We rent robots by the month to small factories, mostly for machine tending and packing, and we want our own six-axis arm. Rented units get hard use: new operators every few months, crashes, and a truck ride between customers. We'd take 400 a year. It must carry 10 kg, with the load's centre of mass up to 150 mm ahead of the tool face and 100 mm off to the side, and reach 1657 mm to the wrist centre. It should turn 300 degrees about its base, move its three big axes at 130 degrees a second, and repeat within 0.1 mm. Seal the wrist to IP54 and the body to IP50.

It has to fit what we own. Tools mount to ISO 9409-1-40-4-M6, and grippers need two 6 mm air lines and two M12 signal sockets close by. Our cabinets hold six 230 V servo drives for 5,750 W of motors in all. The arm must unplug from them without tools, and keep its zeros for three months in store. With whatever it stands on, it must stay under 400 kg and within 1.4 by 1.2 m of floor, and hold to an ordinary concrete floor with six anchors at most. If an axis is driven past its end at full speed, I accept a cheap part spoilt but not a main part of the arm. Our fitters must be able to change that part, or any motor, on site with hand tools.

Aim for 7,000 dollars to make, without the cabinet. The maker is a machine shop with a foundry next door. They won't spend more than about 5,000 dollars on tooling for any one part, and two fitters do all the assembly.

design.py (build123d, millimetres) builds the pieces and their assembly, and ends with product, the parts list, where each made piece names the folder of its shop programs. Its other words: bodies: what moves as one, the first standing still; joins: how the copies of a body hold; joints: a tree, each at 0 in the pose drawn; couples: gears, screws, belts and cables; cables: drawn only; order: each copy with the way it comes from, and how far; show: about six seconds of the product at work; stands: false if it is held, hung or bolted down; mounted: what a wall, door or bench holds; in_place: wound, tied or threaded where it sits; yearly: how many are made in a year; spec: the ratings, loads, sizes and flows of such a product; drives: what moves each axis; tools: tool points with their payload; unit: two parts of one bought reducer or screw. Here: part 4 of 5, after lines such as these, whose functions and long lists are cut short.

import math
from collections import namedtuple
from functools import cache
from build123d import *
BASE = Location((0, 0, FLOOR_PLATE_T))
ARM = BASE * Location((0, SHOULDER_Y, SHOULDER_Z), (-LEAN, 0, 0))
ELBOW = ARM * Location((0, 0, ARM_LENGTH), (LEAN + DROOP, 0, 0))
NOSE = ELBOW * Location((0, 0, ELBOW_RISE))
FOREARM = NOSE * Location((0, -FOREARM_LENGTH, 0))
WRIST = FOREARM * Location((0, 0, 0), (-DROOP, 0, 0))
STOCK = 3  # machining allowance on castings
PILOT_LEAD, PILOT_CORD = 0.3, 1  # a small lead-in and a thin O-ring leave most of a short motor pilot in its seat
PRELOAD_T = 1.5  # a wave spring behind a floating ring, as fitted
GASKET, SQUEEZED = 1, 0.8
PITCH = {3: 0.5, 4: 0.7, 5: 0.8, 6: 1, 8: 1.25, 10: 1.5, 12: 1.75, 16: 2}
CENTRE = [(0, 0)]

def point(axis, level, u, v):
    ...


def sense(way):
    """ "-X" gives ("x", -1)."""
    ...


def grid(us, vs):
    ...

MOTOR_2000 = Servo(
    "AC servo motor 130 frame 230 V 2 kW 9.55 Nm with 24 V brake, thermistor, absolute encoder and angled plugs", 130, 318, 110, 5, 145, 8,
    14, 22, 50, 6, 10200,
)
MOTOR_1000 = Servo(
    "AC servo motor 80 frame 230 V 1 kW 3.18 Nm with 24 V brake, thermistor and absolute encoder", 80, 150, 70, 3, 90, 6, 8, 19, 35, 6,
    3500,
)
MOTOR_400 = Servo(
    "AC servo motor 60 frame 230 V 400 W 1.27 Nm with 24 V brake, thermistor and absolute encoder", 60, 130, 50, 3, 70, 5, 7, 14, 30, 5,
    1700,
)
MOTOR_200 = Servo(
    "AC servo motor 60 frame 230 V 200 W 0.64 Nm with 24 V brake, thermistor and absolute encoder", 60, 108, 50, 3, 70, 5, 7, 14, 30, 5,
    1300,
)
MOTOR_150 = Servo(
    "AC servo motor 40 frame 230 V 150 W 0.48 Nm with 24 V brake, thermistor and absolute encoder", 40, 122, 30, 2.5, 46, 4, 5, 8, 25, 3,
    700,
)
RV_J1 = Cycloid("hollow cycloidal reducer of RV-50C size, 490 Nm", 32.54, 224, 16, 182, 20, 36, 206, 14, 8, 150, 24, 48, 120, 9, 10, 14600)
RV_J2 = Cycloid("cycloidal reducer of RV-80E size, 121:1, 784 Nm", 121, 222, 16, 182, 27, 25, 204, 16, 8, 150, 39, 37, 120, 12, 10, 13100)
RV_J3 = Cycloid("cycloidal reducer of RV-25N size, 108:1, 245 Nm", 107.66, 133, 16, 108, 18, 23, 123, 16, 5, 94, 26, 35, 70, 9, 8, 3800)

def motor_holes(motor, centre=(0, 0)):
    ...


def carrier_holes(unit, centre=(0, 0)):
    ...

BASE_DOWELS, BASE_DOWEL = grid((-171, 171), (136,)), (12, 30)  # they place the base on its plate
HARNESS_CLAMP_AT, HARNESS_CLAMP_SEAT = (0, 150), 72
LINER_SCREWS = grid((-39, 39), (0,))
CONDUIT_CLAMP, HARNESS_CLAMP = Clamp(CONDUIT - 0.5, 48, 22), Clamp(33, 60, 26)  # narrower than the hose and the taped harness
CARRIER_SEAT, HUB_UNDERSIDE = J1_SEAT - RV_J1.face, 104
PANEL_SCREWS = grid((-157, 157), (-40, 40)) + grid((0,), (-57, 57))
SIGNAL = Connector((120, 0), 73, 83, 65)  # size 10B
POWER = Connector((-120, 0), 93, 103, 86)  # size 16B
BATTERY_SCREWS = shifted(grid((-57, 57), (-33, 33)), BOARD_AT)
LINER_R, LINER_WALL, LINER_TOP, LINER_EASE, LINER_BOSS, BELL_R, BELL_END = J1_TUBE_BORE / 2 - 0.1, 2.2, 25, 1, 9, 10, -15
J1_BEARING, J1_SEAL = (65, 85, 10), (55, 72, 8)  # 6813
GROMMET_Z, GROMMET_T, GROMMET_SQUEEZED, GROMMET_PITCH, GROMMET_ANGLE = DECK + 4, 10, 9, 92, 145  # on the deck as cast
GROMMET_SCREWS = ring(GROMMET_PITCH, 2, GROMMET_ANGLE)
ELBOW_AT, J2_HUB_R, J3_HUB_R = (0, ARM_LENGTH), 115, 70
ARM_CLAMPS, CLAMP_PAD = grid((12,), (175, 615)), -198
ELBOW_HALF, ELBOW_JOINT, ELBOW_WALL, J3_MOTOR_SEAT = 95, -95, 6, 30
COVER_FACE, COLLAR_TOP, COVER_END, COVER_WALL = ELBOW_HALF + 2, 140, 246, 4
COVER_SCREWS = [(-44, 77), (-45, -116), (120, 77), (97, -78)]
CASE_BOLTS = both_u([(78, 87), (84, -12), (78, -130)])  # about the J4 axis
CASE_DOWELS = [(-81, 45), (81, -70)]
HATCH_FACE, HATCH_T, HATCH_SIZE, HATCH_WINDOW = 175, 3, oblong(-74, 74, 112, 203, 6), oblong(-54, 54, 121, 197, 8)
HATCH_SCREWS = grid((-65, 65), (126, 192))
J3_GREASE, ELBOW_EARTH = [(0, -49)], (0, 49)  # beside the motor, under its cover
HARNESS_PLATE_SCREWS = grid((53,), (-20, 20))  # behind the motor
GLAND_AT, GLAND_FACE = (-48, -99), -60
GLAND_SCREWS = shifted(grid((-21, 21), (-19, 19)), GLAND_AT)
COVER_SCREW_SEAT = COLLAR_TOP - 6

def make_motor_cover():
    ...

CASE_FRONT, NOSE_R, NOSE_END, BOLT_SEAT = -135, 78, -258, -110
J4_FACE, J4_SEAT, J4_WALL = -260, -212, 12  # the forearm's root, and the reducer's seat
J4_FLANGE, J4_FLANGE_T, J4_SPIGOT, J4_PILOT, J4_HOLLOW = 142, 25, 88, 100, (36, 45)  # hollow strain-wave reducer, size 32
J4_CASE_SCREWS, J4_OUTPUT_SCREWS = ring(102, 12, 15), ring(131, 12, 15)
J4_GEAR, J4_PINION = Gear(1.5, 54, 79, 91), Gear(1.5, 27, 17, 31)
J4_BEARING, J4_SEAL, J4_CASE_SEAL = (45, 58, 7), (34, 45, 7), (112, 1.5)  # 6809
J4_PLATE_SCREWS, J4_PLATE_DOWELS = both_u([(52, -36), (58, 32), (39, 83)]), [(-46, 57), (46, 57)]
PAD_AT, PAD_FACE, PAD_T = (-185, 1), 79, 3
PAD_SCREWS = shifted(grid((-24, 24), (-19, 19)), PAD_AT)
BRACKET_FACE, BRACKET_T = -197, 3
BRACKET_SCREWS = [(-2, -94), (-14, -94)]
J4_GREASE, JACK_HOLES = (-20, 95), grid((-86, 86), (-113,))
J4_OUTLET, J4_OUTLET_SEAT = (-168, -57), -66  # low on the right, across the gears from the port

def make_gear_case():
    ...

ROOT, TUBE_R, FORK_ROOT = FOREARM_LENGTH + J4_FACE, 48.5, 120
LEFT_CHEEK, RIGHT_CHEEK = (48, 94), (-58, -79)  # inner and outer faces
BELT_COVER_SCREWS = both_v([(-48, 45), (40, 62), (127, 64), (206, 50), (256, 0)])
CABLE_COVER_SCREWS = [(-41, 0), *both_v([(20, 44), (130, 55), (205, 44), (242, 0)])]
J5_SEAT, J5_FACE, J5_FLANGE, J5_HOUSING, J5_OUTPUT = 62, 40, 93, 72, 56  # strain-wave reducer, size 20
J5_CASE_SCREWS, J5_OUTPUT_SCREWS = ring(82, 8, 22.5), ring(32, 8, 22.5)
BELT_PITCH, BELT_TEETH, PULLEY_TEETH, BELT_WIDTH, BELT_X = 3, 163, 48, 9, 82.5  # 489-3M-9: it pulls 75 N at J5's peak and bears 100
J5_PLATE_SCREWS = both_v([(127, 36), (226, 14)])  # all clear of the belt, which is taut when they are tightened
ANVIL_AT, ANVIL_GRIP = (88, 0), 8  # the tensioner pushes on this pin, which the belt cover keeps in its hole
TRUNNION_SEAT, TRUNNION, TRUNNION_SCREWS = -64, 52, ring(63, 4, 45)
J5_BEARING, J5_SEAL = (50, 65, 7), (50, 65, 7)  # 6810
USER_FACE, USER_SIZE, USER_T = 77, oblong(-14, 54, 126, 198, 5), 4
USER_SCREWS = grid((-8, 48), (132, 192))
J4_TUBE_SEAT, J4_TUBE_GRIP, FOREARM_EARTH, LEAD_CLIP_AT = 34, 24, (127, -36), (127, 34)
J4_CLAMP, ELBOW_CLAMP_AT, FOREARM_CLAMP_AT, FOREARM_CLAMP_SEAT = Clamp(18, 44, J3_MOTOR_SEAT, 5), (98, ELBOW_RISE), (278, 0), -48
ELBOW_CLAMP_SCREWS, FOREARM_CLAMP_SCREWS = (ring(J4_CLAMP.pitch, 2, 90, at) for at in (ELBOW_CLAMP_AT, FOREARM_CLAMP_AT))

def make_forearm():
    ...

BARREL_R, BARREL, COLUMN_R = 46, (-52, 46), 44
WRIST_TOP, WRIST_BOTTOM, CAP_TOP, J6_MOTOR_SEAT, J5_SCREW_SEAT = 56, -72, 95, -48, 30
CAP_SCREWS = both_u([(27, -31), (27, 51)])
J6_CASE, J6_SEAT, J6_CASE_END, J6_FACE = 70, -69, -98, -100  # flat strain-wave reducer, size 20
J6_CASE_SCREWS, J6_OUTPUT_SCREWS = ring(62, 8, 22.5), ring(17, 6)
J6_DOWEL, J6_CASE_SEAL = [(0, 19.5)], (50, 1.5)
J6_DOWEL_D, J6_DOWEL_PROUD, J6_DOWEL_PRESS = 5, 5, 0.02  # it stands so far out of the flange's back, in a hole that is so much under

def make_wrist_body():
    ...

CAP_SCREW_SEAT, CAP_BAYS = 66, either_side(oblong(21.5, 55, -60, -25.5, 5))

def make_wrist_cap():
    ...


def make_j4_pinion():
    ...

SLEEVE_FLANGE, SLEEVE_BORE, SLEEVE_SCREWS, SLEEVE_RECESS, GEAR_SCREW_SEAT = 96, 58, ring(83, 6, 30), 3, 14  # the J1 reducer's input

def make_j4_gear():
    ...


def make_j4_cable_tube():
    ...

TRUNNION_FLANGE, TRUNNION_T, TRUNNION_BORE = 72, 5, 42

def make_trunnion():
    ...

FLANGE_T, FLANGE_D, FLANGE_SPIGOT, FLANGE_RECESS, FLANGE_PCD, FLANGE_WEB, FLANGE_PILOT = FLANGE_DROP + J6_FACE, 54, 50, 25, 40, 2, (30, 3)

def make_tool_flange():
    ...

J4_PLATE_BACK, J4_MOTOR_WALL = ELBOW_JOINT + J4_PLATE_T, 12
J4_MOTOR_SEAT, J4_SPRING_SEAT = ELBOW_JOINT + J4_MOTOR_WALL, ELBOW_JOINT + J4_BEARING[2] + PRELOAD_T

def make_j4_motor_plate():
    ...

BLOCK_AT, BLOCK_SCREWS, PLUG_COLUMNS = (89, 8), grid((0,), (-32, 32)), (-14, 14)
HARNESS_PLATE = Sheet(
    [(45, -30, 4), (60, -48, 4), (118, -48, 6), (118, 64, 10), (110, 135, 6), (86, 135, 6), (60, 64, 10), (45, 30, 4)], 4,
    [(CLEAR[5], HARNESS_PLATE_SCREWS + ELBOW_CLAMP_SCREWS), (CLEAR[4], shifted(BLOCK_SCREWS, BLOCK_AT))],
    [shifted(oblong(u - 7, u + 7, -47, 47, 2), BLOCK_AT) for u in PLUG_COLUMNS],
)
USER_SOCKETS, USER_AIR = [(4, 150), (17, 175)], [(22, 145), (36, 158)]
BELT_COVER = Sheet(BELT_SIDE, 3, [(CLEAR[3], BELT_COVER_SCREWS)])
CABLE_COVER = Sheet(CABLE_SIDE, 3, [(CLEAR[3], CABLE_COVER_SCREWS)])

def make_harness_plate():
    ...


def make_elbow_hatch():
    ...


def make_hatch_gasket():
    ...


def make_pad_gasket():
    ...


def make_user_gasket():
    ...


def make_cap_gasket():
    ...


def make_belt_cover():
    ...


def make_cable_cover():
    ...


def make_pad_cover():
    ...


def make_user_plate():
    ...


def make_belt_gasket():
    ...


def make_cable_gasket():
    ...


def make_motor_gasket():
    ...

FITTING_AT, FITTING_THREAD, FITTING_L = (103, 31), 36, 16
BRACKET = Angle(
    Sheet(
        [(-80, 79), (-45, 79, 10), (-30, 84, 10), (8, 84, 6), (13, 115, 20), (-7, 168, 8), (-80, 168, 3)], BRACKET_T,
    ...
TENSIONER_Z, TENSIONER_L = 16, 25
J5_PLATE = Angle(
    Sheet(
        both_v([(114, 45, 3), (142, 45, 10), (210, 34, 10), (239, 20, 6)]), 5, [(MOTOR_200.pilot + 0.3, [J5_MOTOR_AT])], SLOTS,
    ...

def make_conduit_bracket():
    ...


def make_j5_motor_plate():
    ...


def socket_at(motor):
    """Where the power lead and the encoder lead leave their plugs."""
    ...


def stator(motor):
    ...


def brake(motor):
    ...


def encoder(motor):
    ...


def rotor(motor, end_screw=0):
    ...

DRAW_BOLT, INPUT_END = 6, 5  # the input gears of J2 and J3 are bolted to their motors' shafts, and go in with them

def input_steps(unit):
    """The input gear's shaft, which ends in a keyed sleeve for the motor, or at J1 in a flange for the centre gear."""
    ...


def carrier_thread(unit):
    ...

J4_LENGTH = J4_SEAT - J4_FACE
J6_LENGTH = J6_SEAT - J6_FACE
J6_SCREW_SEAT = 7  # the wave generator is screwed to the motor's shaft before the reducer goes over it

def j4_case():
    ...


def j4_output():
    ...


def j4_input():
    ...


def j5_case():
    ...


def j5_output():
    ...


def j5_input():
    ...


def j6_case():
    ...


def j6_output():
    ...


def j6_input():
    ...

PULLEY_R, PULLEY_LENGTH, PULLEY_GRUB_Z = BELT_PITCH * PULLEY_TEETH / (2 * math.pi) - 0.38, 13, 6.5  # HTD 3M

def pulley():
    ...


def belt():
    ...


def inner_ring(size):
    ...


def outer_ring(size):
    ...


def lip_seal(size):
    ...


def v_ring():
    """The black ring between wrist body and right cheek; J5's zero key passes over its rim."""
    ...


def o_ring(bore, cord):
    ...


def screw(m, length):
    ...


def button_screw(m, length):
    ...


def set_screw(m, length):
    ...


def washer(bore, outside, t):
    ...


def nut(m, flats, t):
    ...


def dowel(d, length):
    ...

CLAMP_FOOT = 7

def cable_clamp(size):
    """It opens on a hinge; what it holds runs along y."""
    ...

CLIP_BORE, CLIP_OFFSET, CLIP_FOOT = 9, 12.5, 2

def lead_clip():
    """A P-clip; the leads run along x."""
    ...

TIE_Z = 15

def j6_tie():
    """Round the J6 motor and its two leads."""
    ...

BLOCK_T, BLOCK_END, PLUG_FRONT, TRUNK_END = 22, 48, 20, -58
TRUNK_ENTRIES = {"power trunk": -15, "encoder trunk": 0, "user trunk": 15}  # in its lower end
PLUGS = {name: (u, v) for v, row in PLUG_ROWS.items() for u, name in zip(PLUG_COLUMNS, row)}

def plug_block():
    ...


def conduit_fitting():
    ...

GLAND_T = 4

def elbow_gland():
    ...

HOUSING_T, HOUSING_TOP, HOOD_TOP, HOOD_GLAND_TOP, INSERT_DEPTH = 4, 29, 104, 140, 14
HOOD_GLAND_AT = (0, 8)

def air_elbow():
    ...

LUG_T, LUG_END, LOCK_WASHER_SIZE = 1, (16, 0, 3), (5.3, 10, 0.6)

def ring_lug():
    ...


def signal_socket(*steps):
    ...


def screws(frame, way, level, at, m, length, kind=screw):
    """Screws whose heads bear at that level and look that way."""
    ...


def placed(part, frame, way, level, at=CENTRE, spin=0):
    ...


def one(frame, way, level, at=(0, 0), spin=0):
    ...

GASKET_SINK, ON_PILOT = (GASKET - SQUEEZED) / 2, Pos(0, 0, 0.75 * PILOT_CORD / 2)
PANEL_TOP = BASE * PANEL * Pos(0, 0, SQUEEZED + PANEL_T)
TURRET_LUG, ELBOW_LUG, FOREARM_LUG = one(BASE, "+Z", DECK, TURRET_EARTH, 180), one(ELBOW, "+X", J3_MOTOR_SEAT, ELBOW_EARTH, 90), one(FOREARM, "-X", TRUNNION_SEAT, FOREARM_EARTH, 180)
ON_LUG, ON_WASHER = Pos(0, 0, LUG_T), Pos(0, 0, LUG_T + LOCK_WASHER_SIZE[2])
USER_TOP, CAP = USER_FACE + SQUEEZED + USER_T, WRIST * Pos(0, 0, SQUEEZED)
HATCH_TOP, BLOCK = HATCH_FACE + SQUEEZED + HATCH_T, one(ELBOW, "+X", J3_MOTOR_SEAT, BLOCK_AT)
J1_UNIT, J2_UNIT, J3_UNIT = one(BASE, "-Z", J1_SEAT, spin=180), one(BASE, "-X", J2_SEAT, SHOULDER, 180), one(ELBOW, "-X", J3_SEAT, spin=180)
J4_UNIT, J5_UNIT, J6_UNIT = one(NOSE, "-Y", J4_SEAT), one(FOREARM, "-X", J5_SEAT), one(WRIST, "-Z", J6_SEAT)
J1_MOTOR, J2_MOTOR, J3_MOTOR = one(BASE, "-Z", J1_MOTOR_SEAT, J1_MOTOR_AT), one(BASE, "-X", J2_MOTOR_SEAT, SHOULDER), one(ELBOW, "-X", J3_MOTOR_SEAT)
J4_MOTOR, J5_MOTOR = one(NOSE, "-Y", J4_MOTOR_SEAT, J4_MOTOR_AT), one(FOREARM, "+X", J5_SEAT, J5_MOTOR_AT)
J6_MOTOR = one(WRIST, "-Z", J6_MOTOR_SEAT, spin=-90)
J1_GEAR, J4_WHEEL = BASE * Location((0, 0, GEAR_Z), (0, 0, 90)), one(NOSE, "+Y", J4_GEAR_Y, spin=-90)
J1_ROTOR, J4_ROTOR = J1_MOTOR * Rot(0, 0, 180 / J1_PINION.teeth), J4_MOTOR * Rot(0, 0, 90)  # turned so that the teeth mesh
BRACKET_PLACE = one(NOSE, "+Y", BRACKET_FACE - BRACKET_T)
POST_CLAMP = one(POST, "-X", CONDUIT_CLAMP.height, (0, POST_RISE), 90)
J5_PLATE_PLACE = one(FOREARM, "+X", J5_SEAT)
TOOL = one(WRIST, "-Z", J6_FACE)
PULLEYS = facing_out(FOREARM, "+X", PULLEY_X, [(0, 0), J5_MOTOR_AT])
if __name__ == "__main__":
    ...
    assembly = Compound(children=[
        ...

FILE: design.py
        ELBOW_LUG * ON_WASHER * screw(5, 10),  # Elbow earth screw-1
        *screws(ELBOW, "+X", J3_MOTOR_SEAT + STOCK, J3_GREASE, 8, 10, set_screw),  # J3 grease plug
        J3_MOTOR * stator(MOTOR_1000),  # J3 motor stator-1
        J3_MOTOR * brake(MOTOR_1000),  # J3 motor brake-1
        J3_MOTOR * encoder(MOTOR_1000),  # J3 motor encoder-1
        J3_MOTOR * rotor(MOTOR_1000, DRAW_BOLT),  # J3 motor rotor-1
        J3_UNIT * Pos(0, 0, INPUT_END) * screw(DRAW_BOLT, 80),  # J3 draw bolt-1
        J3_MOTOR * ON_PILOT * o_ring(MOTOR_1000.pilot, PILOT_CORD),  # J3 motor O-ring-1
        *screws(J3_MOTOR, "-Z", -MOTOR_1000.flange, motor_holes(MOTOR_1000), 6, 20),  # J3 motor screw
        one(ELBOW, "+X", COVER_FACE - GASKET_SINK) * make_motor_gasket(),  # Motor gasket-1
        ELBOW * make_motor_cover(),  # Motor cover-1
        *screws(ELBOW, "+X", COVER_SCREW_SEAT, COVER_SCREWS, 5, 45),  # Motor cover screw
        one(ELBOW, "-Y", GLAND_FACE, GLAND_AT) * elbow_gland(),  # Elbow gland-1
        *screws(ELBOW, "-Y", GLAND_FACE - GLAND_T, GLAND_SCREWS, 4, 12, button_screw),  # Gland screw
        one(ELBOW, "-Y", HATCH_FACE + SQUEEZED + GASKET_SINK) * make_hatch_gasket(),  # Hatch gasket-1
        one(ELBOW, "-Y", HATCH_TOP) * make_elbow_hatch(),  # Elbow hatch-1
        *screws(ELBOW, "+Y", HATCH_TOP, HATCH_SCREWS, 4, 10, button_screw),  # Hatch screw
        one(ELBOW, "+X", J3_MOTOR_SEAT) * make_harness_plate(),  # Harness plate-1
        *screws(ELBOW, "+X", J3_MOTOR_SEAT + HARNESS_PLATE.t, HARNESS_PLATE_SCREWS, 5, 14),  # Harness plate screw
        BLOCK * plug_block(),  # Plug block-1
        *screws(BLOCK, "+Z", HARNESS_PLATE.t, BLOCK_SCREWS, 4, 12, button_screw),  # Plug block screw
        one(ELBOW, "-X", J3_MOTOR_SEAT, ELBOW_CLAMP_AT, 90) * cable_clamp(J4_CLAMP),  # Elbow clamp-1
        *screws(ELBOW, "+X", J3_MOTOR_SEAT + HARNESS_PLATE.t, ELBOW_CLAMP_SCREWS, 5, 12, button_screw),  # Elbow clamp screw
        # J4
        NOSE * make_gear_case(),  # Gear case-1
        *screws(NOSE, "-Y", BOLT_SEAT, CASE_BOLTS, 10, 30),  # Gear case bolt
        *placed(dowel(8, 20), NOSE, "-Y", ELBOW_JOINT + 11, CASE_DOWELS),  # Gear case dowel
        *screws(NOSE, "-Y", CASE_FRONT + 8, [J4_GREASE], 8, 8),  # J4 grease plug
        *screws(NOSE, "-X", J4_OUTLET_SEAT, [J4_OUTLET], 8, 10, set_screw),  # J4 outlet plug
        one(NOSE, "+X", PAD_FACE - GASKET_SINK) * make_pad_gasket(),  # Pad gasket-1
        one(NOSE, "+X", PAD_FACE + SQUEEZED) * make_pad_cover(),  # Pad cover-1
        *screws(NOSE, "+X", PAD_FACE + SQUEEZED + PAD_T, PAD_SCREWS, 4, 10, button_screw),  # Pad screw
        BRACKET_PLACE * make_conduit_bracket(),  # Conduit bracket-1
        *screws(NOSE, "-Y", BRACKET_FACE - BRACKET_T, BRACKET_SCREWS, 5, 12),  # Bracket screw
        one(BRACKET_PLACE, "-X", BRACKET.face, FITTING_AT, 30) * conduit_fitting(),  # Conduit fitting-1
        one(BRACKET_PLACE, "+X", BRACKET.face + BRACKET_T, FITTING_AT) * nut(FITTING_THREAD, 42, 5),  # Fitting locknut-1
        J4_UNIT * j4_case(),  # J4 reducer case-1
        J4_UNIT * j4_output(),  # J4 reducer output-1
        J4_UNIT * j4_input(),  # J4 wave generator-1
        *screws(J4_UNIT, "-Z", -J4_WALL, J4_CASE_SCREWS, 5, 20),  # J4 case screw
        *screws(J4_UNIT, "-Z", J4_LENGTH - J4_FLANGE_T, J4_OUTPUT_SCREWS, 5, 35),  # J4 output screw

        J4_UNIT * Pos(0, 0, -0.56) * o_ring(*J4_CASE_SEAL),  # J4 case O-ring-1
        J4_UNIT * Pos(0, 0, J4_LENGTH + 0.56) * o_ring(J4_PILOT, 1.5),  # J4 output O-ring-1
        J4_WHEEL * make_j4_gear(),  # J4 gear-1
        NOSE * make_j4_motor_plate(),  # J4 motor plate-1
        *screws(NOSE, "+Y", J4_PLATE_BACK, J4_PLATE_SCREWS, 4, 30),  # J4 plate screw
        *placed(dowel(4, 16), NOSE, "+Y", ELBOW_JOINT - 6, J4_PLATE_DOWELS),  # J4 plate dowel
        one(NOSE, "+Y", ELBOW_JOINT) * inner_ring(J4_BEARING),  # J4 bearing inner ring-1
        one(NOSE, "+Y", ELBOW_JOINT) * outer_ring(J4_BEARING),  # J4 bearing outer ring-1
        one(NOSE, "+Y", ELBOW_JOINT + J4_BEARING[2]) * washer(51, 57, PRELOAD_T),  # J4 bearing spring-1
        one(NOSE, "-Y", J4_SPRING_SEAT + J4_SEAL[2]) * lip_seal(J4_SEAL),  # J4 lip seal-1
        J4_MOTOR * stator(MOTOR_400),  # J4 motor stator-1
        J4_MOTOR * brake(MOTOR_400),  # J4 motor brake-1
        J4_MOTOR * encoder(MOTOR_400),  # J4 motor encoder-1
        J4_MOTOR * ON_PILOT * o_ring(MOTOR_400.pilot, PILOT_CORD),  # J4 motor O-ring-1
        J4_ROTOR * rotor(MOTOR_400, 5),  # J4 motor rotor-1
        J4_ROTOR * make_j4_pinion(),  # J4 pinion-1
        J4_ROTOR * Pos(0, 0, J4_PINION.end) * washer(5.5, 20, 2),  # J4 pinion washer-1
        J4_ROTOR * Pos(0, 0, J4_PINION.end + 2) * screw(5, 12),  # J4 pinion screw-1
        *screws(J4_MOTOR, "-Z", -MOTOR_400.flange, motor_holes(MOTOR_400), 5, 16),  # J4 motor screw
        FOREARM * make_forearm(),  # Forearm-1
        FOREARM_LUG * ring_lug(),  # Forearm earth lug-1
        FOREARM_LUG * ON_LUG * washer(*LOCK_WASHER_SIZE),  # Forearm earth washer-1
        FOREARM_LUG * ON_WASHER * screw(5, 10),  # Forearm earth screw-1
        one(FOREARM, "+Y", ROOT - 6) * make_j4_cable_tube(),  # J4 cable tube-1
        one(FOREARM, "+X", -J4_CLAMP.height, FOREARM_CLAMP_AT, 90) * cable_clamp(J4_CLAMP),  # Forearm clamp-1
        *screws(FOREARM, "-X", FOREARM_CLAMP_SEAT, FOREARM_CLAMP_SCREWS, 5, 25, button_screw),  # Forearm clamp screw
        one(FOREARM, "+Z", USER_FACE - GASKET_SINK) * make_user_gasket(),  # User gasket-1
        one(FOREARM, "+Z", USER_FACE + SQUEEZED) * make_user_plate(),  # User plate-1
        *screws(FOREARM, "+Z", USER_TOP, USER_SCREWS, 4, 10, button_screw),  # User plate screw
        one(FOREARM, "+Z", USER_TOP, USER_SOCKETS[0]) * signal_socket((15, 0, 20), (11, 20, 34), (14, 34, 42)),  # Signal socket-1
        one(FOREARM, "+Z", USER_TOP, USER_SOCKETS[1]) * signal_socket((20, 0, 14), (23, 14, 24), (16, 24, 28)),  # Capped socket-1
        *placed(air_elbow(), FOREARM, "+Z", USER_TOP, USER_AIR, -50),  # Air elbow
        # J5
        J5_UNIT * j5_case(),  # J5 reducer case-1
        one(WRIST, "-X", J5_SEAT) * j5_output(),  # J5 reducer output-1
        J5_UNIT * j5_input(),  # J5 wave generator-1
        *screws(J5_UNIT, "-Z", -8, J5_CASE_SCREWS, 4, 16),  # J5 case screw
        *screws(WRIST, "-X", J5_SCREW_SEAT, J5_OUTPUT_SCREWS, 5, 20),  # J5 output screw
        J5_PLATE_PLACE * make_j5_motor_plate(),  # J5 motor plate-1
        *placed(washer(5.3, 10, 1), J5_PLATE_PLACE, "+Z", J5_PLATE.base.t, J5_PLATE_SCREWS),  # J5 plate washer
        *screws(J5_PLATE_PLACE, "+Z", J5_PLATE.base.t + 1, J5_PLATE_SCREWS, 5, 14),  # J5 plate screw
        one(FOREARM, "+X", J5_SEAT - ANVIL_GRIP, ANVIL_AT) * dowel(8, 40),  # Tensioner anvil-1
        one(J5_PLATE_PLACE, "+X", ANVIL_AT[0] + 4 + TENSIONER_L, (0, TENSIONER_Z)) * screw(4, TENSIONER_L),  # Tensioner screw-1
        one(J5_PLATE_PLACE, "+X", J5_PLATE.face + J5_PLATE.base.t, (0, TENSIONER_Z)) * nut(4, 7, 3.2),  # Tensioner locknut-1
        J5_MOTOR * stator(MOTOR_200),  # J5 motor stator-1
        J5_MOTOR * brake(MOTOR_200),  # J5 motor brake-1
        J5_MOTOR * encoder(MOTOR_200),  # J5 motor encoder-1
        J5_MOTOR * rotor(MOTOR_200),  # J5 motor rotor-1
        *screws(J5_MOTOR, "-Z", -MOTOR_200.flange, motor_holes(MOTOR_200), 5, 12),  # J5 motor screw
        PULLEYS[0] * pulley(),  # Reducer pulley-1
        PULLEYS[1] * pulley(),  # Motor pulley-1
        one(PULLEYS[0], "-X", -MOTOR_200.shaft / 2 - 10, (0, PULLEY_GRUB_Z)) * set_screw(4, 10),  # Reducer pulley screw-1
        one(PULLEYS[1], "-X", -MOTOR_200.shaft / 2 - 10, (0, PULLEY_GRUB_Z)) * set_screw(4, 10),  # Motor pulley screw-1
        one(FOREARM, "+X", BELT_X) * belt(),  # Belt-1
        one(FOREARM, "+X", LEFT_CHEEK[1] - GASKET_SINK) * make_belt_gasket(),  # Belt gasket-1
        one(FOREARM, "+X", LEFT_CHEEK[1] + SQUEEZED) * make_belt_cover(),  # Belt cover-1
        *screws(FOREARM, "+X", LEFT_CHEEK[1] + SQUEEZED + BELT_COVER.t, BELT_COVER_SCREWS, 3, 10, button_screw),  # Belt cover screw
        one(FOREARM, "+X", TRUNNION_SEAT) * make_trunnion(),  # Trunnion-1
        *screws(FOREARM, "-X", TRUNNION_SEAT - TRUNNION_T, TRUNNION_SCREWS, 4, 10, button_screw),  # Trunnion screw
        one(FOREARM, "-X", TRUNNION_SEAT, LEAD_CLIP_AT) * lead_clip(),  # Lead clip-1
        *screws(FOREARM, "-X", TRUNNION_SEAT - CLIP_FOOT, [LEAD_CLIP_AT], 4, 10, button_screw),  # Lead clip screw
        one(FOREARM, "+X", RIGHT_CHEEK[1] - SQUEEZED - GASKET_SINK) * make_cable_gasket(),  # Cable gasket-1
        one(FOREARM, "+X", RIGHT_CHEEK[1] - SQUEEZED - CABLE_COVER.t) * make_cable_cover(),  # Cable cover-1
        *screws(FOREARM, "-X", RIGHT_CHEEK[1] - SQUEEZED - CABLE_COVER.t, CABLE_COVER_SCREWS, 3, 10, button_screw),  # Cable cover screw
        one(WRIST, "+X", BARREL[0] + J5_SEAL[2]) * inner_ring(J5_BEARING),  # J5 bearing inner ring-1
        one(WRIST, "+X", BARREL[0] + J5_SEAL[2]) * outer_ring(J5_BEARING),  # J5 bearing outer ring-1
        one(WRIST, "+X", BARREL[0]) * lip_seal(J5_SEAL),  # J5 lip seal-1
        one(WRIST, "-X", BARREL[0]) * v_ring(),  # J5 dust ring-1
        # J6
        WRIST * make_wrist_body(),  # Wrist body-1
        WRIST * Pos(0, 0, WRIST_TOP - GASKET_SINK) * make_cap_gasket(),  # Cap gasket-1
        CAP * make_wrist_cap(),  # Wrist cap-1
        *screws(CAP, "+Z", CAP_SCREW_SEAT, CAP_SCREWS, 4, 16),  # Wrist cap screw
        J6_MOTOR * stator(MOTOR_150),  # J6 motor stator-1
        J6_MOTOR * brake(MOTOR_150),  # J6 motor brake-1
        J6_MOTOR * encoder(MOTOR_150),  # J6 motor encoder-1
        J6_MOTOR * rotor(MOTOR_150, 3),  # J6 motor rotor-1
        J6_UNIT * Pos(0, 0, J6_SCREW_SEAT) * screw(3, 10),  # J6 input screw-1
        WRIST * Pos(0, 0, TIE_Z) * j6_tie(),  # J6 cable tie-1
        *screws(J6_MOTOR, "-Z", -MOTOR_150.flange, motor_holes(MOTOR_150), 4, 12),  # J6 motor screw
        J6_MOTOR * ON_PILOT * o_ring(MOTOR_150.pilot, PILOT_CORD),  # J6 motor O-ring-1
        J6_UNIT * Pos(0, 0, -0.56) * o_ring(*J6_CASE_SEAL),  # J6 case O-ring-1
        J6_UNIT * j6_case(),  # J6 reducer case-1
        J6_UNIT * j6_output(),  # J6 reducer output-1
        J6_UNIT * Rot(0, 0, -90) * j6_input(),  # J6 wave generator-1
        *screws(WRIST, "-Z", J6_CASE_END, J6_CASE_SCREWS, 3, 35),  # J6 case screw
        *placed(dowel(J6_DOWEL_D, 12), TOOL, "+Z", -J6_DOWEL_PROUD, J6_DOWEL),  # Tool flange dowel
        TOOL * make_tool_flange(),  # Tool flange-1
        *screws(TOOL, "+Z", FLANGE_WEB, J6_OUTPUT_SCREWS, 4, 12),  # Tool flange screw
    ])


# ---------------------------------------------------------------- the product
CREAM, BLACK_PAINT = "#e9e3d5 paint", "#30343a paint"
CAST, BAR, SHEET, STEEL, GEAR_STEEL = "aluminium A356", "aluminium 6061-T6", "aluminium 5052-H32", "mild steel S235", "case-hardening steel 16MnCr5"


def together(*pieces):
    return {name: entry for piece in pieces for name, entry in piece.items()}


def made(name, material, finish, **more):
    return {name: (1, {"folder": name.lower().replace(" ", "_"), "material": material, "finish": finish, **more})}


def bought(name, what, count=1, **more):
    return {name: (count, {"bought": what, **more})}


def fastener(name, what, count=1, finish="blackened steel"):
    return bought(name, what, count, finish=finish)


def tapped(m, at, start, end, male=False, pitch=None):
    return [{"male": male, "d": m, "pitch": pitch or PITCH[m], "from": [*p, start], "to": [*p, end]} for p in at]


def motor_parts(joint, motor):
    """What stands still of a motor."""
    part = lambda name, share, finish: bought(f"{joint} {name}", motor.name, material="steel", finish=finish, grams=round(share * motor.grams))
    parts = part("motor stator", 0.58, BLACK_PAINT) | part("motor brake", 0.17, BLACK_PAINT) | part("motor encoder", 0.05, BLACK_PAINT)
    return parts | part("power plug", 0.015, "nickel") | part("encoder plug", 0.005, "nickel") if motor is MOTOR_2000 else parts


def rotor_part(joint, motor, end_screw=0):
    threads = tapped(end_screw, CENTRE, motor.shaft_l, motor.shaft_l - 2.6 * end_screw) if end_screw else []
    return bought(f"{joint} motor rotor", motor.name, material="steel", finish="steel", grams=round(0.2 * motor.grams), threads=threads)


def unit_part(name, what, grams, finish="steel", threads=()):
    return bought(name, what, material="steel", finish=finish, grams=round(grams), threads=list(threads))


def carrier_part(joint, unit):
    return unit_part(
        f"{joint} reducer carrier", unit.name, 0.6 * unit.grams,
        threads=tapped(unit.out_screw, carrier_holes(unit), unit.face, unit.face - carrier_thread(unit)),
    )


def bearing_ring(joint, which, code, size, grams):
    return unit_part(f"{joint} bearing {which} ring", f"ball bearing {code}-2RS {size[0]}x{size[1]}x{size[2]}", grams / 2)


def preload_spring(joint, code, size):
    return unit_part(f"{joint} bearing spring", f"wave spring washer for a {code} bearing, {size}, 3 high when free", 6, "blackened steel")


def connector_parts(names, what, grams):
    looks = [("aluminium A380", "#8d8f90 paint")] * 2 + [("brass", "nickel")]
    return together(*(bought(name, what, material=material, finish=finish, grams=g) for name, (material, finish), g in zip(names, looks, grams)))


def earth_point(name, length=10):
    return together(
        bought(f"{name} earth lug", "ring terminal M5, 1.5 to 4 mm2", material="copper", finish="tin", grams=1),
        bought(f"{name} earth washer", "serrated lock washer 5.3x10x0.6", material="steel", finish="zinc steel", grams=0.25),
        fastener(f"{name} earth screw", f"ISO4762 M5x{length}", 1, "zinc steel"),
    )


def j4_clamp_part(name):
    return bought(
        name, "hinged cable clamp 18, rubber lined, with two M5 brass inserts", material="PA6", finish="black plastic", grams=22,
        threads=tapped(5, grid((-J4_CLAMP.pitch / 2, J4_CLAMP.pitch / 2), (0,)), 0, CLAMP_FOOT),
    )


def rubber(name, what, grams, count=1, finish="black rubber", material="rubber NBR", **more):
    return bought(name, what, count, material=material, finish=finish, grams=grams, **more)


J4_RATIO, J5_RATIO, J6_RATIO = 50, 80, 80
SW_J4 = f"hollow strain wave reducer size 32, {J4_RATIO}:1, 76 Nm, with crossed roller bearing and keyed input"
SW_J5 = f"strain wave reducer size 20, {J5_RATIO}:1, 44 Nm, with crossed roller bearing"
SW_J6 = f"flat strain wave reducer size 20, {J6_RATIO}:1, 24 Nm, with crossed roller bearing"
SIGNAL_CONNECTOR = "heavy-duty connector size 10B, 250 V, 75 poles of 10 A, with earth contact, hood and M32 gland"
POWER_CONNECTOR = "heavy-duty connector size 16B, 250 V, 6 poles of 40 A and 36 of 10 A, with earth contact, hood and M32 gland"
SEAL_RUBBER = "#d9d3c5 rubber"
PULLEY = dict(
    material="aluminium 6061-T6", finish="aluminium", grams=48,
    threads=[{"male": False, "d": 4, "pitch": 0.7, "from": [-21, 0, PULLEY_GRUB_Z], "to": [-7, 0, PULLEY_GRUB_Z]}],
)
CLAMP = dict(material="PA6", finish="black plastic", grams=14)
BUFFER = dict(material="TPU", finish="#e3cdb8 rubber")

# Each body's pieces: name, count, and what it is.
# Screws in the drives, and all set screws, are set with threadlocker; plugs and screws in through holes with thread sealant.
# The J4 motor plate and the trunnion lie on flange sealant. Neither sealant nor grease is drawn
BODIES = {
    "base": together(
        made("Floor plate", STEEL, "#17181a paint"),
        made("Base", "ductile iron", CREAM),
        made("J1 cable tube", "steel C45", "zinc steel"),
        made("J1 liner", "PA6", "white plastic"),
        made("Stop post", "structural steel S355", CREAM),
        bought("J1 buffer", "polyurethane tube 35x24.3, 52 long", grams=30, **BUFFER),
        fastener("Stop screw", "ISO4026 M8x10"),
        made("Connector plate", STEEL, CREAM),
        made("Battery board", "FR4", "green"),
        made("Battery cover", STEEL, CREAM),
        made("Battery gasket", "rubber NBR", SEAL_RUBBER),
        fastener("Battery cover screw", "ISO7380 M4x8", len(BATTERY_SCREWS)),
        fastener("Base dowel", "ISO2338 12x30", len(BASE_DOWELS), "steel"),
        fastener("J1 carrier dowel", "ISO2338 10x20", 1, "steel"),
        fastener("J1 liner screw", "ISO4762 M4x25", len(LINER_SCREWS)),
        bought("Base clamp", "hinged cable holder 33, rubber lined", material="PA6", finish="black plastic", grams=24),
        fastener("Base clamp screw", "ISO4762 M5x16", 2),
        carrier_part("J1", RV_J1),
        fastener("Base plug", "ISO4026 M8x10", 8, CREAM),
        made("Connector gasket", "rubber NBR", SEAL_RUBBER),
        rubber("J1 carrier O-ring", "ORING 96x2", 1),
        fastener("J1 outlet plug", "ISO4026 M12x12", 1, CREAM),
        earth_point("Base"),
        earth_point("Plate", 12),
        fastener("Plate earth nut", "ISO4032 M5", 1, "zinc steel"),
        fastener("Anchor washer", "ISO7089 M16", 3),
        fastener("Anchor bolt", "ISO4017 M16x65", 3),
        fastener("J1 carrier screw", "ISO4762 M10x40", RV_J1.out_count),
        fastener("Connector plate screw", "ISO7380 M5x12", len(PANEL_SCREWS)),
        fastener("Connector screw", "ISO4762 M4x8", 8, "zinc steel"),
        connector_parts(("Connector housing", "Connector hood", "Hood gland"), SIGNAL_CONNECTOR, (210, 260, 60)),
        connector_parts(("Power housing", "Power hood", "Power gland"), POWER_CONNECTOR, (270, 330, 60)),
        bought(
            "Air union", "push-in bulkhead union 6 mm, M10x1", 2, material="brass", finish="nickel", grams=18,
            threads=tapped(10, CENTRE, 0, -14, True, 1),
        ),
        fastener("Standoff", "STANDOFF M3x10", 4, "zinc steel"),
        fastener("Board screw", "ISO4762 M3x6", 4),
    ),
    "turret": together(
        made("Turret", CAST, CREAM),
        earth_point("Turret"),
        made("Harness post", STEEL, "zinc steel"),
        motor_parts("J1", MOTOR_2000),
        motor_parts("J2", MOTOR_2000),
        unit_part("J1 reducer case", RV_J1.name, 0.33 * RV_J1.grams, CREAM),
        unit_part("J2 reducer case", RV_J2.name, 0.33 * RV_J2.grams, CREAM),
        fastener("J1 case screw", "ISO4762 M8x30", RV_J1.count, CREAM),
        fastener("J2 case screw", "ISO4762 M8x30", RV_J2.count, CREAM),
        fastener("J1 motor screw", "ISO4762 M8x30", 4),
        fastener("J2 motor screw", "ISO4762 M8x30", 4),
        rubber("J1 case O-ring", "ORING 182x2", 2),
        rubber("J2 case O-ring", "ORING 182x2", 2),
        rubber("J1 motor O-ring", "ORING 110x2", 1),
        rubber("J2 motor O-ring", "ORING 110x2", 1),
        bearing_ring("J1", "outer", 6813, J1_BEARING, 130),
        rubber("J1 lip seal", "rotary shaft lip seal 55x72x8 NBR", 20),
        preload_spring("J1", 6813, "84x76"),
        made("J1 grommet", "rubber NBR", "black rubber"),
        made("Grommet retainer", STEEL, "zinc steel"),
        fastener("Grommet screw", "ISO4762 M5x25", len(GROMMET_SCREWS)),
        fastener("Turret grease plug", "ISO4026 M8x10", 2, CREAM),
        fastener("Harness post screw", "ISO4762 M5x12", 2),
        bought("Turret clamp", "hinged conduit holder 30", **CLAMP),
        fastener("Turret clamp screw", "ISO4762 M5x12", 2),
    ),
    "lower arm": together(
        made("Lower arm", CAST, CREAM, inside="#5b5c58 paint"),
        rubber("J2 carrier O-ring", "ORING 96x2", 1),
        rubber("J3 carrier O-ring", "ORING 50x2", 1),
        carrier_part("J2", RV_J2),
        carrier_part("J3", RV_J3),
        made("J2 screw ring", STEEL, "zinc steel"),
        made("J3 screw ring", STEEL, "zinc steel"),
        fastener("J2 carrier screw", "ISO4762 M10x45", RV_J2.out_count, CREAM),
        fastener("J3 carrier screw", "ISO4762 M8x45", RV_J3.out_count, CREAM),
        fastener("J2 carrier dowel", "ISO2338 10x20", 1, "steel"),
        fastener("J3 carrier dowel", "ISO2338 8x20", 1, "steel"),
        bought("J2 buffer", "polyurethane buffer block 50x45x36, 90 Shore A, with steel bush", 2, grams=100, **BUFFER),
        fastener("J2 buffer screw", "ISO4762 M6x25", 2),
        fastener("Lug screw", "ISO4762 M8x10"),
        fastener("Arm grease plug", "ISO4026 M8x10", 2),
        bought("Arm clamp", "hinged conduit holder 30", 2, **CLAMP),
        fastener("Arm clamp screw", "ISO4762 M5x16", 4),
    ),
    "elbow": together(
        made("Elbow housing", CAST, CREAM),
        earth_point("Elbow"),
        made("Motor cover", CAST, CREAM),
        made("Motor gasket", "rubber NBR", SEAL_RUBBER),
        made("Gear case", CAST, CREAM),
        made("J4 motor plate", BAR, "aluminium"),
        made("Pad cover", SHEET, CREAM),
        made("Pad gasket", "rubber NBR", SEAL_RUBBER),
        made("Elbow hatch", SHEET, CREAM),
        made("Hatch gasket", "rubber NBR", SEAL_RUBBER),
        fastener("Hatch screw", "ISO7380 M4x10", len(HATCH_SCREWS), CREAM),
        made("Harness plate", STEEL, "zinc steel"),
        fastener("Harness plate screw", "ISO4762 M5x14", len(HARNESS_PLATE_SCREWS), "zinc steel"),
        j4_clamp_part("Elbow clamp"),
        fastener("Elbow clamp screw", "ISO7380 M5x12", 2),
        bought(
            "Plug block", "modular terminal block 250 V 16 A with keyed plugs: 4 motor, 4 encoder, 2 signal and 1 earth", material="PA6",
            finish="grey plastic", grams=170, threads=tapped(4, BLOCK_SCREWS, 0, -10),
        ),
        fastener("Plug block screw", "ISO7380 M4x12", len(BLOCK_SCREWS)),
        bought("J3 buffer", "polyurethane buffer 40x25, 90 Shore A, on a steel washer", 2, grams=45, **BUFFER),
        fastener("J3 buffer screw", "ISO4762 M6x12", 2),
        preload_spring("J4", 6809, "57x51"),
        fastener("J3 grease plug", "ISO4026 M8x10"),
        rubber("J4 motor O-ring", "ORING 50x1", 0.15),
        made("Conduit bracket", STEEL, CREAM),
        motor_parts("J3", MOTOR_1000),
        motor_parts("J4", MOTOR_400),
        unit_part("J3 reducer case", RV_J3.name, 0.33 * RV_J3.grams),
        unit_part("J4 reducer case", SW_J4, 1400, threads=tapped(5, J4_CASE_SCREWS, 0, 13)),
        bearing_ring("J4", "outer", 6809, J4_BEARING, 40),
        fastener("J3 case screw", "ISO4762 M5x25", RV_J3.count),
        fastener("J3 motor screw", "ISO4762 M6x20", 4),
        fastener("Motor cover screw", "ISO4762 M5x45", 4, CREAM),
        rubber("J3 case O-ring", "ORING 108x1.5", 1),
        rubber("J3 motor O-ring", "ORING 70x1", 0.2),
        rubber("J4 case O-ring", "ORING 112x1.5", 1),
        rubber("J4 lip seal", "rotary shaft lip seal 34x45x7 NBR", 8),
        bought("Elbow gland", "flanged conduit gland 30", material="brass", finish="nickel", grams=150),
        fastener("Gland screw", "ISO7380 M4x12", 4, "zinc steel"),
        fastener("Gear case bolt", "ISO4762 M10x30", len(CASE_BOLTS), CREAM),
        fastener("Gear case dowel", "ISO2338 8x20", 2, "steel"),
        fastener("J4 grease plug", "ISO4762 M8x8", 1, CREAM),
        fastener("J4 outlet plug", "ISO4026 M8x10", 1, CREAM),
        fastener("Pad screw", "ISO7380 M4x10", 4, CREAM),
        fastener("Bracket screw", "ISO4762 M5x12", 2, CREAM),
        bought(
            "Conduit fitting", "conduit fitting 30, M36x1.5", material="brass", finish="nickel", grams=110,
            threads=tapped(FITTING_THREAD, CENTRE, 0, -10, True, 1.5),
        ),
        bought(
            "Fitting locknut", "gland locknut M36x1.5", material="brass", finish="nickel", grams=20,
            threads=tapped(FITTING_THREAD, CENTRE, 0, 5, False, 1.5),
        ),
        fastener("J4 case screw", "ISO4762 M5x20", len(J4_CASE_SCREWS)),
        fastener("J4 plate screw", "ISO4762 M4x30", len(J4_PLATE_SCREWS)),
        fastener("J4 plate dowel", "ISO2338 4x16", 2, "steel"),
        fastener("J4 motor screw", "ISO4762 M5x16", 4),
    ),
    "forearm": together(
        made("Forearm", CAST, CREAM),
        earth_point("Forearm"),
        made("J4 cable tube", "steel C45", "zinc steel"),
        made("User plate", "stainless steel 304", "stainless steel"),
        made("User gasket", "rubber NBR", "black rubber"),
        made("J5 motor plate", STEEL, "zinc steel"),
        made("Belt cover", SHEET, CREAM),
        made("Cable cover", SHEET, CREAM),
        made("Belt gasket", "rubber NBR", SEAL_RUBBER),
        made("Cable gasket", "rubber NBR", SEAL_RUBBER),
        made("Trunnion", "steel C45", "blackened steel"),
        motor_parts("J5", MOTOR_200),
        unit_part("J4 reducer output", SW_J4, 1350),
        rubber("J4 output O-ring", "ORING 100x1.5", 1),
        j4_clamp_part("Forearm clamp"),
        fastener("Forearm clamp screw", "ISO7380 M5x25", 2, CREAM),
        unit_part("J5 reducer case", SW_J5, 560),
        bearing_ring("J5", "inner", 6810, J5_BEARING, 52),
        rubber("Belt", "toothed belt 489-3M-9", 11, material="rubber CR"),
        fastener("J4 output screw", "ISO4762 M5x35", len(J4_OUTPUT_SCREWS)),
        fastener("User plate screw", "ISO7380 M4x10", 4, "zinc steel"),
        bought(
            "Signal socket", "M12 panel socket, 8 poles 30 V 2 A, with metal cap", material="brass", finish="nickel", grams=30,
            threads=tapped(12, CENTRE, 0, -8, True, 1),
        ),
        bought(
            "Capped socket", "M12 panel socket, 5 poles 60 V 4 A, with dust cap", material="brass", finish="black plastic", grams=25,
            threads=tapped(12, CENTRE, 0, -8, True, 1),
        ),
        bought(
            "Air elbow", "push-in bulkhead elbow 6 mm, M10x1", 2, material="brass", finish="nickel", grams=20,
            threads=tapped(10, CENTRE, 0, -14, True, 1),
        ),
        fastener("J5 case screw", "ISO4762 M4x16", len(J5_CASE_SCREWS)),
        fastener("J5 plate washer", "ISO7089 M5", 4),
        fastener("J5 plate screw", "ISO4762 M5x14", 4),
        fastener("Tensioner anvil", "ISO2338 8x40", 1, "steel"),
        fastener("Tensioner screw", "ISO4762 M4x25"),
        fastener("Tensioner locknut", "ISO4032 M4"),
        fastener("J5 motor screw", "ISO4762 M5x12", 4),
        fastener("Belt cover screw", "ISO7380 M3x10", len(BELT_COVER_SCREWS), CREAM),
        fastener("Cable cover screw", "ISO7380 M3x10", len(CABLE_COVER_SCREWS), CREAM),
        fastener("Trunnion screw", "ISO7380 M4x10", 4),
        bought("Lead clip", "P-clip 9 for M4", material="PA6", finish="black plastic", grams=1),
        fastener("Lead clip screw", "ISO7380 M4x10"),
    ),
    "wrist": together(
        made("Wrist body", CAST, CREAM),
        made("Wrist cap", CAST, CREAM),
        made("Cap gasket", "rubber NBR", SEAL_RUBBER),
        rubber("J6 motor O-ring", "ORING 30x1", 0.1),
        rubber("J6 case O-ring", "ORING 50x1.5", 1),
        motor_parts("J6", MOTOR_150),
        unit_part("J5 reducer output", SW_J5, 330, threads=tapped(5, J5_OUTPUT_SCREWS, J5_SEAT - J5_FACE, J5_SEAT - J5_FACE - 12)),
        unit_part("J6 reducer case", SW_J6, 360, CREAM),
        bearing_ring("J5", "outer", 6810, J5_BEARING, 52),
        rubber("J5 lip seal", "rotary shaft lip seal 50x65x7 NBR", 14),
        rubber("J5 dust ring", "self-adhesive rubber dust ring 68x84", 11),
        fastener("J5 output screw", "ISO4762 M5x20", len(J5_OUTPUT_SCREWS)),
        fastener("Wrist cap screw", "ISO4762 M4x16", 4, CREAM),
        fastener("J6 motor screw", "ISO4762 M4x12", 4),
        bought("J6 cable tie", "cable tie 3.6x200", material="PA6", finish="black plastic", grams=0.7),
        fastener("J6 case screw", "ISO4762 M3x35", len(J6_CASE_SCREWS), "zinc steel"),
    ),
    "flange": together(
        made("Tool flange", "steel C45", "nickel"),
        fastener("Tool flange screw", "ISO4762 M4x12", len(J6_OUTPUT_SCREWS)),
        fastener("Tool flange dowel", "ISO2338 5x12", 1, "steel"),
        unit_part("J6 reducer output", SW_J6, 220, threads=tapped(4, J6_OUTPUT_SCREWS, J6_LENGTH - FLANGE_PILOT[1], J6_LENGTH - 13)),
    ),
    "J1 centre gear": together(
        made("Centre gear", GEAR_STEEL, "steel"),
        fastener("Centre gear screw", "ISO4762 M5x20", len(SLEEVE_SCREWS)),
        bearing_ring("J1", "inner", 6813, J1_BEARING, 130),
        unit_part("J1 reducer input", RV_J1.name, 0.07 * RV_J1.grams, threads=tapped(5, SLEEVE_SCREWS, *input_steps(RV_J1)[0][1:])),
    ),
    "J1 rotor": together(
        rotor_part("J1", MOTOR_2000, 6),
        made("J1 pinion", GEAR_STEEL, "steel"),
        unit_part("J1 pinion washer", "shaft end washer 6.6x30x3", 16),
        fastener("J1 pinion screw", "ISO4762 M6x30"),
    ),
    "J2 rotor": together(
        rotor_part("J2", MOTOR_2000, DRAW_BOLT),
        fastener("J2 draw bolt", "ISO4762 M6x120"),
        unit_part("J2 reducer input", RV_J2.name, 0.07 * RV_J2.grams),
    ),
    "J3 rotor": together(
        rotor_part("J3", MOTOR_1000, DRAW_BOLT),
        fastener("J3 draw bolt", "ISO4762 M6x80"),
        unit_part("J3 reducer input", RV_J3.name, 0.07 * RV_J3.grams),
    ),
    "J4 gear": together(
        made("J4 gear", GEAR_STEEL, "steel"),
        unit_part("J4 wave generator", SW_J4, 390),
        bearing_ring("J4", "inner", 6809, J4_BEARING, 40),
    ),
    "J4 rotor": together(
        rotor_part("J4", MOTOR_400, 5),
        made("J4 pinion", GEAR_STEEL, "steel"),
        unit_part("J4 pinion washer", "shaft end washer 5.5x20x2", 5),
        fastener("J4 pinion screw", "ISO4762 M5x12"),
    ),
    "J5 input": together(
        unit_part("J5 wave generator", SW_J5, 110),
        bought("Reducer pulley", "timing pulley 48-3M-09, bore 14 keyed", **PULLEY),
        fastener("Reducer pulley screw", "ISO4026 M4x10"),
    ),
    "J5 rotor": together(
        rotor_part("J5", MOTOR_200),
        bought("Motor pulley", "timing pulley 48-3M-09, bore 14 keyed", **PULLEY),
        fastener("Motor pulley screw", "ISO4026 M4x10"),
    ),
    "J6 rotor": together(
        rotor_part("J6", MOTOR_150, 3),
        fastener("J6 input screw", "ISO4762 M3x10"),
        unit_part("J6 wave generator", SW_J6, 70),
    ),
}

PIECES = {name: entry for pieces in BODIES.values() for name, entry in pieces.items()}


def copies(*names):
    return [copy for name in names for copy in ([f"{name}-{k + 1}" for k in range(PIECES[name][0])] if name in PIECES else [name])]


def spot(frame, *at):
    return [round(v, 3) for v in (frame * Pos(*at)).position]


def heading(frame, *way):
    return [round(v, 6) for v in ((frame * Pos(*way)).position - frame.position).normalized()]


def hinge(name, on, moves, frame, span=None):
    """About the frame's z."""
    return {
        "name": name, "type": "hinge", "on": on, "moves": moves, "at": spot(frame, 0, 0, 0), "axis": heading(frame, 0, 0, 1),
        **({"range": span} if span else {}),
    }


def put(names, frame=BASE, way="+Z", travel=60):
    return {"put": copies(*names.split(", ")), "from": heading(frame, *point(*sense(way), 0, 0)), "travel": travel}


def slip(names, frame, *moves):
    """Put in by several straight moves, listed from its place outward."""
    return {"put": copies(*names.split(", ")), "path": [[round(v, 3) for v in (frame * Pos(*move)).position - frame.position] for move in moves]}


def corner_screws(name, place):
    """A large motor's screws go in at its corners from the side."""
    return [slip(f"{name}-{k}", place, (0, 0, -100), (x, y, -100)) for k, (x, y) in enumerate(motor_holes(MOTOR_2000), 1)]


def earthing(name, place):
    return [put(f"{name} earth {part}", place, travel=120) for part in ("lug", "washer", "screw")]


def group(name, first, *steps):
    return {"group": name, "steps": [{"put": copies(*first.split(", "))}, *steps]}


def whole_motor(joint):
    return ", ".join(name for name in PIECES if name.startswith(joint) and "servo motor" in PIECES[name][1].get("bought", ""))


# ---------------------------------------------------------------- cables: each stop is a place and a heading
def on(body, frame, *stops):
    return [[body, spot(frame, *stop[:3]), heading(frame, *stop[3:])] for stop in stops]


def lead(d, colour, *runs):
    return {"d": d, "finish": f"{colour} rubber", "through": [stop for run in runs for stop in run]}


def from_panel(x, y, z=-INSERT_DEPTH):
    return on("base", PANEL_TOP, (x, y, z, 0, 0, -1))


def beside(way, across, u, v):
    """A way moved aside, by u along across at its first stop and by v square to that; it doesn't twist from stop to stop."""
    stops, across, last = [], Vector(across), Vector(way[0][2])
    for body, at, ahead in way:
        new = Vector(ahead)
        across, last = across - (last + new) * (across.dot(new) / (1 + last.dot(new))), new
        stops.append([body, [round(c, 3) for c in Vector(at) + across * u + new.cross(across) * v], ahead])
    return stops


# What passes J1, by diameter and place in the bundle; it fills half of the liner. The cores are insulated with ETFE
J1_WAYS = {
    "J1 power": (12, 10.5, 2.5), "J1 brake": (7, 1.5, 5.5), "J1 encoder": (8, 6, 11.5), "earth": (5, 0.5, 14.5),
    "J2 power": (10, 8.5, -8.5), "J2 brake": (7, 0.5, -5.5), "J2 encoder": (8, 1, -13),
    "power trunk": (11.5, -10, -5), "encoder trunk": (10, -10.5, 6), "user trunk": (6.5, -3, 0.5), "air 1": (6, -6, -12.5), "air 2": (6, -5, 13),
    "elbow earth": (3, -4, 6),
}
# From the base's clamp to the turret's grommet the harness lies in a free loop of 1 m, so J1 twists it by 165 degrees a metre
CLAMP_Z, LOOP_Z, LOOP_R, GROMMET_TOP = HARNESS_CLAMP_SEAT - HARNESS_CLAMP.height, 34, 122, GROMMET_Z + GROMMET_SQUEEZED
J1_LOOP = [
    *on("base", BASE, *((0, HARNESS_CLAMP_AT[1] + end, CLAMP_Z, 0, -1, 0) for end in (10, -10))),
    *on(
        "base", BASE, (-48, 88, LOOP_Z + 4, -1, -0.3, 0), (-LOOP_R, 0, LOOP_Z, 0, -1, 0), (0, -LOOP_R, LOOP_Z, 1, 0, 0),
        (LOOP_R, 0, LOOP_Z, 0, 1, 0), (76, 56, LOOP_Z, -1, 0.1, 0), (32, 36, LOOP_Z + 4, -1, -1, 0.4), (0, 0, HUB_UNDERSIDE + BELL_END, 0, 0, 1),
    ),
    *on("turret", BASE, (0, 0, GROMMET_TOP, 0, 0, 1)),
]


def through_j1(name, colour, pin, *runs):
    """From its pin, through the base's clamp, round the loop, up the liner and through the grommet"""
    d, x, y = J1_WAYS[name]
    gathered = on("base", BASE, (pin[0] / 2, 215, CLAMP_Z, -pin[0] / 80, -1, 0))
    return lead(d, colour, from_panel(*pin), beside((gathered + J1_LOOP)[::-1], (1, 0, 0), x, y)[::-1], *runs)


def into_power(body, place, motor):
    return on(body, place, (*socket_at(motor)[0], 0, 0, -1))


def into_encoder(body, place, motor):
    return on(body, place, (*socket_at(motor)[1], *((0, -1, 0) if motor is MOTOR_2000 else (-1, 0, 0))))


def into_brake_poles(place, side):
    """Beside the power lead, into a large motor's power plug."""
    x, _, z = socket_at(MOTOR_2000)[0]
    return on("turret", place, (x, side, z, 0, 0, -1))


def in_clamp(y, z, beyond=10):
    return [(CLAMP_PAD - CONDUIT_CLAMP.height, y, z + along, 0, 0, 1) for along in (-10, beyond)]


BLACK, ORANGE, GREEN, GREY, BLUE, EARTH = "#222326", "#e8622c", "#2f9e44", "#8a8c90", "#3572c6", "#a6c422"
TAPED = on("turret", BASE, (142, 122, 420, -0.05, -0.1, 1)) + into_power("turret", J1_MOTOR, MOTOR_2000)
CONDUIT_WAY = [  # from the turret's clamp
    *on("turret", POST_CLAMP, (0, 14, CONDUIT_CLAMP.height, 0, -1, 0), (0, -14, CONDUIT_CLAMP.height, 0, -1, 0)),
    *on("turret", BASE, (-230, 13, 310, -1, -0.1, -0.05), (-324, -57, 374, -0.1, -0.65, 1)),
    *on("lower arm", ARM, (-265, 10, 78, 0.85, -0.2, 0.7), *in_clamp(*ARM_CLAMPS[0]), (-160, 0, 335, 0, 0, 1), (-158, 0, 452, 0, 0, 1)),
    *on("lower arm", ARM, *in_clamp(*ARM_CLAMPS[1], 45), (-305, *ELBOW_AT, -1, 0, 0)),
    *on("elbow", ELBOW, (-390, -96, 4, 0, -1, -0.2)),
    *on("elbow", BRACKET_PLACE, (-305, 116, 12, 1, -0.05, -0.1), (-165, 107, 16, 1, -0.06, 0.25)),
    *on("elbow", BRACKET_PLACE, (BRACKET.face - FITTING_L, *FITTING_AT, 1, 0, 0), (BRACKET.face + 10, *FITTING_AT, 1, 0, 0)),
    *on("elbow", NOSE, (-28, -164, -162, 0.15, 0.25, -1)),
    *on("elbow", ELBOW, (GLAND_AT[0], GLAND_FACE - 26, GLAND_AT[1], 0, 1, 0), (GLAND_AT[0], GLAND_FACE + 12, GLAND_AT[1], 0, 1, 0)),
]
# Six lines fill half of its bore.
CONDUIT_PLACES = {
    "power trunk": (-6, 3.5), "encoder trunk": (5.5, 4.5), "user trunk": (8, -4.5), "air 1": (-5, -8), "air 2": (2, -9), "elbow earth": (1, -2),
}
UNDER_J3 = on("elbow", ELBOW, (-24, 24, -101, 0.55, 1, 0))


def to_elbow(name, colour, pin, *runs):
    """From its pin, through J1 and the conduit, and under the J3 boss."""
    return through_j1(name, colour, pin, beside(CONDUIT_WAY + UNDER_J3, (0, 1, 0), *CONDUIT_PLACES[name]), *runs)


def trunk(name, colour, pin):
    """It ends in the plug block"""
    return to_elbow(name, colour, pin, on("elbow", BLOCK, (TRUNK_ENTRIES[name], TRUNK_END, -BLOCK_T / 2, 0, 1, 0)))


def from_plug(name):
    return on("elbow", BLOCK, (*PLUGS[name], PLUG_FRONT, 0, 0, 1))


# The forearm's lines rise from their plugs, pass over the harness plate in a slack bow, and run sleeved from clamp to clamp.
# J4 twists these 550 mm by 330 degrees a metre; the leads are torsion cables, made for 360
J4_BOW = on("elbow", ELBOW, (62, 106, 164, -0.4, 1, 1), (8, 152, 152, -0.5, 0.1, -1))
AIR_RISERS = [  # behind the plug block, up to the elbow's clamp
    on("elbow", ELBOW, (-13, 104, -52, -0.1, 0.5, 1), (46, 148, 74, -0.6, 0.4, 1)),
    on("elbow", ELBOW, (-14, 122, -46, 0.7, 0.2, 0.8), (66, 142, 70, -1, 0.4, 1)),
]
J4_SLEEVE = [
    *on("elbow", NOSE, *((0, ELBOW_CLAMP_AT[0] + end, 0, 0, -1, 0) for end in (10, -10)), (0, -66, 0, 0, -1, 0)),
    *on("forearm", FOREARM, (0, ROOT - 36, 0, 0, -1, 0), *((0, FOREARM_CLAMP_AT[0] + end, 0, 0, -1, 0) for end in (10, -10))),
]
J4_BUNDLE = 20  # over its sleeve; the clamps' rubber squeezes it
J4_PLACES = {
    "air 2": (6.5, 0), "air 1": (4, 5), "user 2": (-1.5, 7), "user 1": (-5.5, 4), "J6 encoder": (-7, -0.5), "J6 power": (-5.5, -4.5),
    "J5 encoder": (-1.5, -7), "J5 power": (3.5, -5.5), "forearm earth": (0, 0),
}


def through_j4(name, way=J4_SLEEVE):
    return beside(way[::-1], (1, 0, 0), *J4_PLACES[name])[::-1]


def along_j4(name):
    """The same, from its plug."""
    return from_plug(name) + through_j4(name, J4_BOW + J4_SLEEVE)


def to_user_plate(x, y, depth):
    """Over the J5 motor."""
    return on("forearm", FOREARM, (0.8 * x, 208, y / 4, x / 100, -1, (y - 130) / 100), (x, y, USER_TOP - depth, 0, 0, 1))


def in_clip(dx, dz):
    return on("forearm", FOREARM, (TRUNNION_SEAT - CLIP_BORE / 2 - 1.5 + dx, LEAD_CLIP_AT[0], LEAD_CLIP_AT[1] - CLIP_OFFSET + dz, 0, -1, 0))


def through_trunnion(side):
    """From the clip, once round in a loose coil that takes up J5's turn, then along its axis to the tie on the J6 motor"""
    off = 2.5 * side
    z, r, x = LEAD_CLIP_AT[1] - CLIP_OFFSET + off, 27 + off, RIGHT_CHEEK[1] + 4
    coil = [(x, 0, r, 0, -1, 0), (x, -r, 0, 0, 0, -1), (x, 0, 1 - r, 0, 1, 0), (x, r - 4, -3, 0, 0, 1), (x + 4, 8, 13 + off, 0.7, -1, 0.1)]
    inside = [(-48, 0, off, 1, 0, 0), (-26, 15, off - 2, 0.5, 1, 0), (-off, MOTOR_150.side / 2 + 2.3, TIE_Z + 2, 0, 0, 1)]
    to_clip = on("forearm", FOREARM, (-36, 228, z - 10, -1, -1, 0.2), (-70, 174, z - 3, 0, -1, 0.1)) + in_clip(0, off)
    return to_clip + on("forearm", FOREARM, *coil) + on("wrist", WRIST, *inside)


POWER_X, SIGNAL_X = POWER.at[0], SIGNAL.at[0]

# Rails, all from the control cabinet, which is left out; its stop button drops the drives' contactors and the brake rail.
# The cabinet takes 380 V through its isolator, breaker and transformer, and each driver trips on overcurrent.
#   230 V three-phase, from a servo driver for each motor, by its power lead:
#     J1 and J2 2 kW, 10 A (30 A for 3 s, 1.5 mm2); J3 1 kW, 5.5 A (16 A peak, 0.75 mm2);
#     J4 400 W, J5 200 W and J6 150 W, 2.8 A at most (8.5 A peak, 0.5 mm2)
#   earth: 2.5 mm2 to a screw of its own on connector plate, base and turret, 1.5 mm2 to those on elbow and forearm;
#     a core in each power lead earths its motor, and through the J6 motor's bare seat the wrist
#   24 V, 4 A: six brakes, each on its driver's brake output; J1 and J2 by leads of their own to the power plug, J3 to J6 in the power lead
#   24 V, 2 A: the user's signals, by the grey trunk and the two grey leads to the forearm's sockets
#   5 V, 1.2 A: six absolute encoders, each on its driver's serial input, by its encoder lead
#   5 V, 1 mA: six winding thermistors, each on its driver's overload input, by a pair in its encoder lead
#   3.6 V, 0.6 mA: the battery board keeps the encoders' turn counts while the cabinet is off, and for 15 minutes without its cell
# As far as the elbow's plug block, J3 to J6 share a power trunk, with the forearm's earth, and an encoder trunk.
# Power connector, on the right: J1 and J2 on the six poles of 40 A; of the 36 of 10 A, J3 takes 6 (two a phase), J4 to J6 9, the brakes 12.
# Signal connector, on the left, 67 of 75 poles: encoders 24, their screens 6, battery 12, thermistors 12, the user's signals 13.
CABLES = [
    # signal and power cables from the cabinet
    lead(
        20, BLACK, on("base", PANEL_TOP, (SIGNAL_X, HOOD_GLAND_AT[1], HOOD_GLAND_TOP, 0, 0, 1)),
        on(
            "base", BASE, (122, 452, 217, 0.1, 1, -0.05), (122, 508, 150, 0, 0, -1), (104, 470, 68, -0.4, -0.7, -1),
            (15, 452, -10, -1, 0, -0.1), (-150, 460, -10, -1, 0, 0),
        ),
    ),
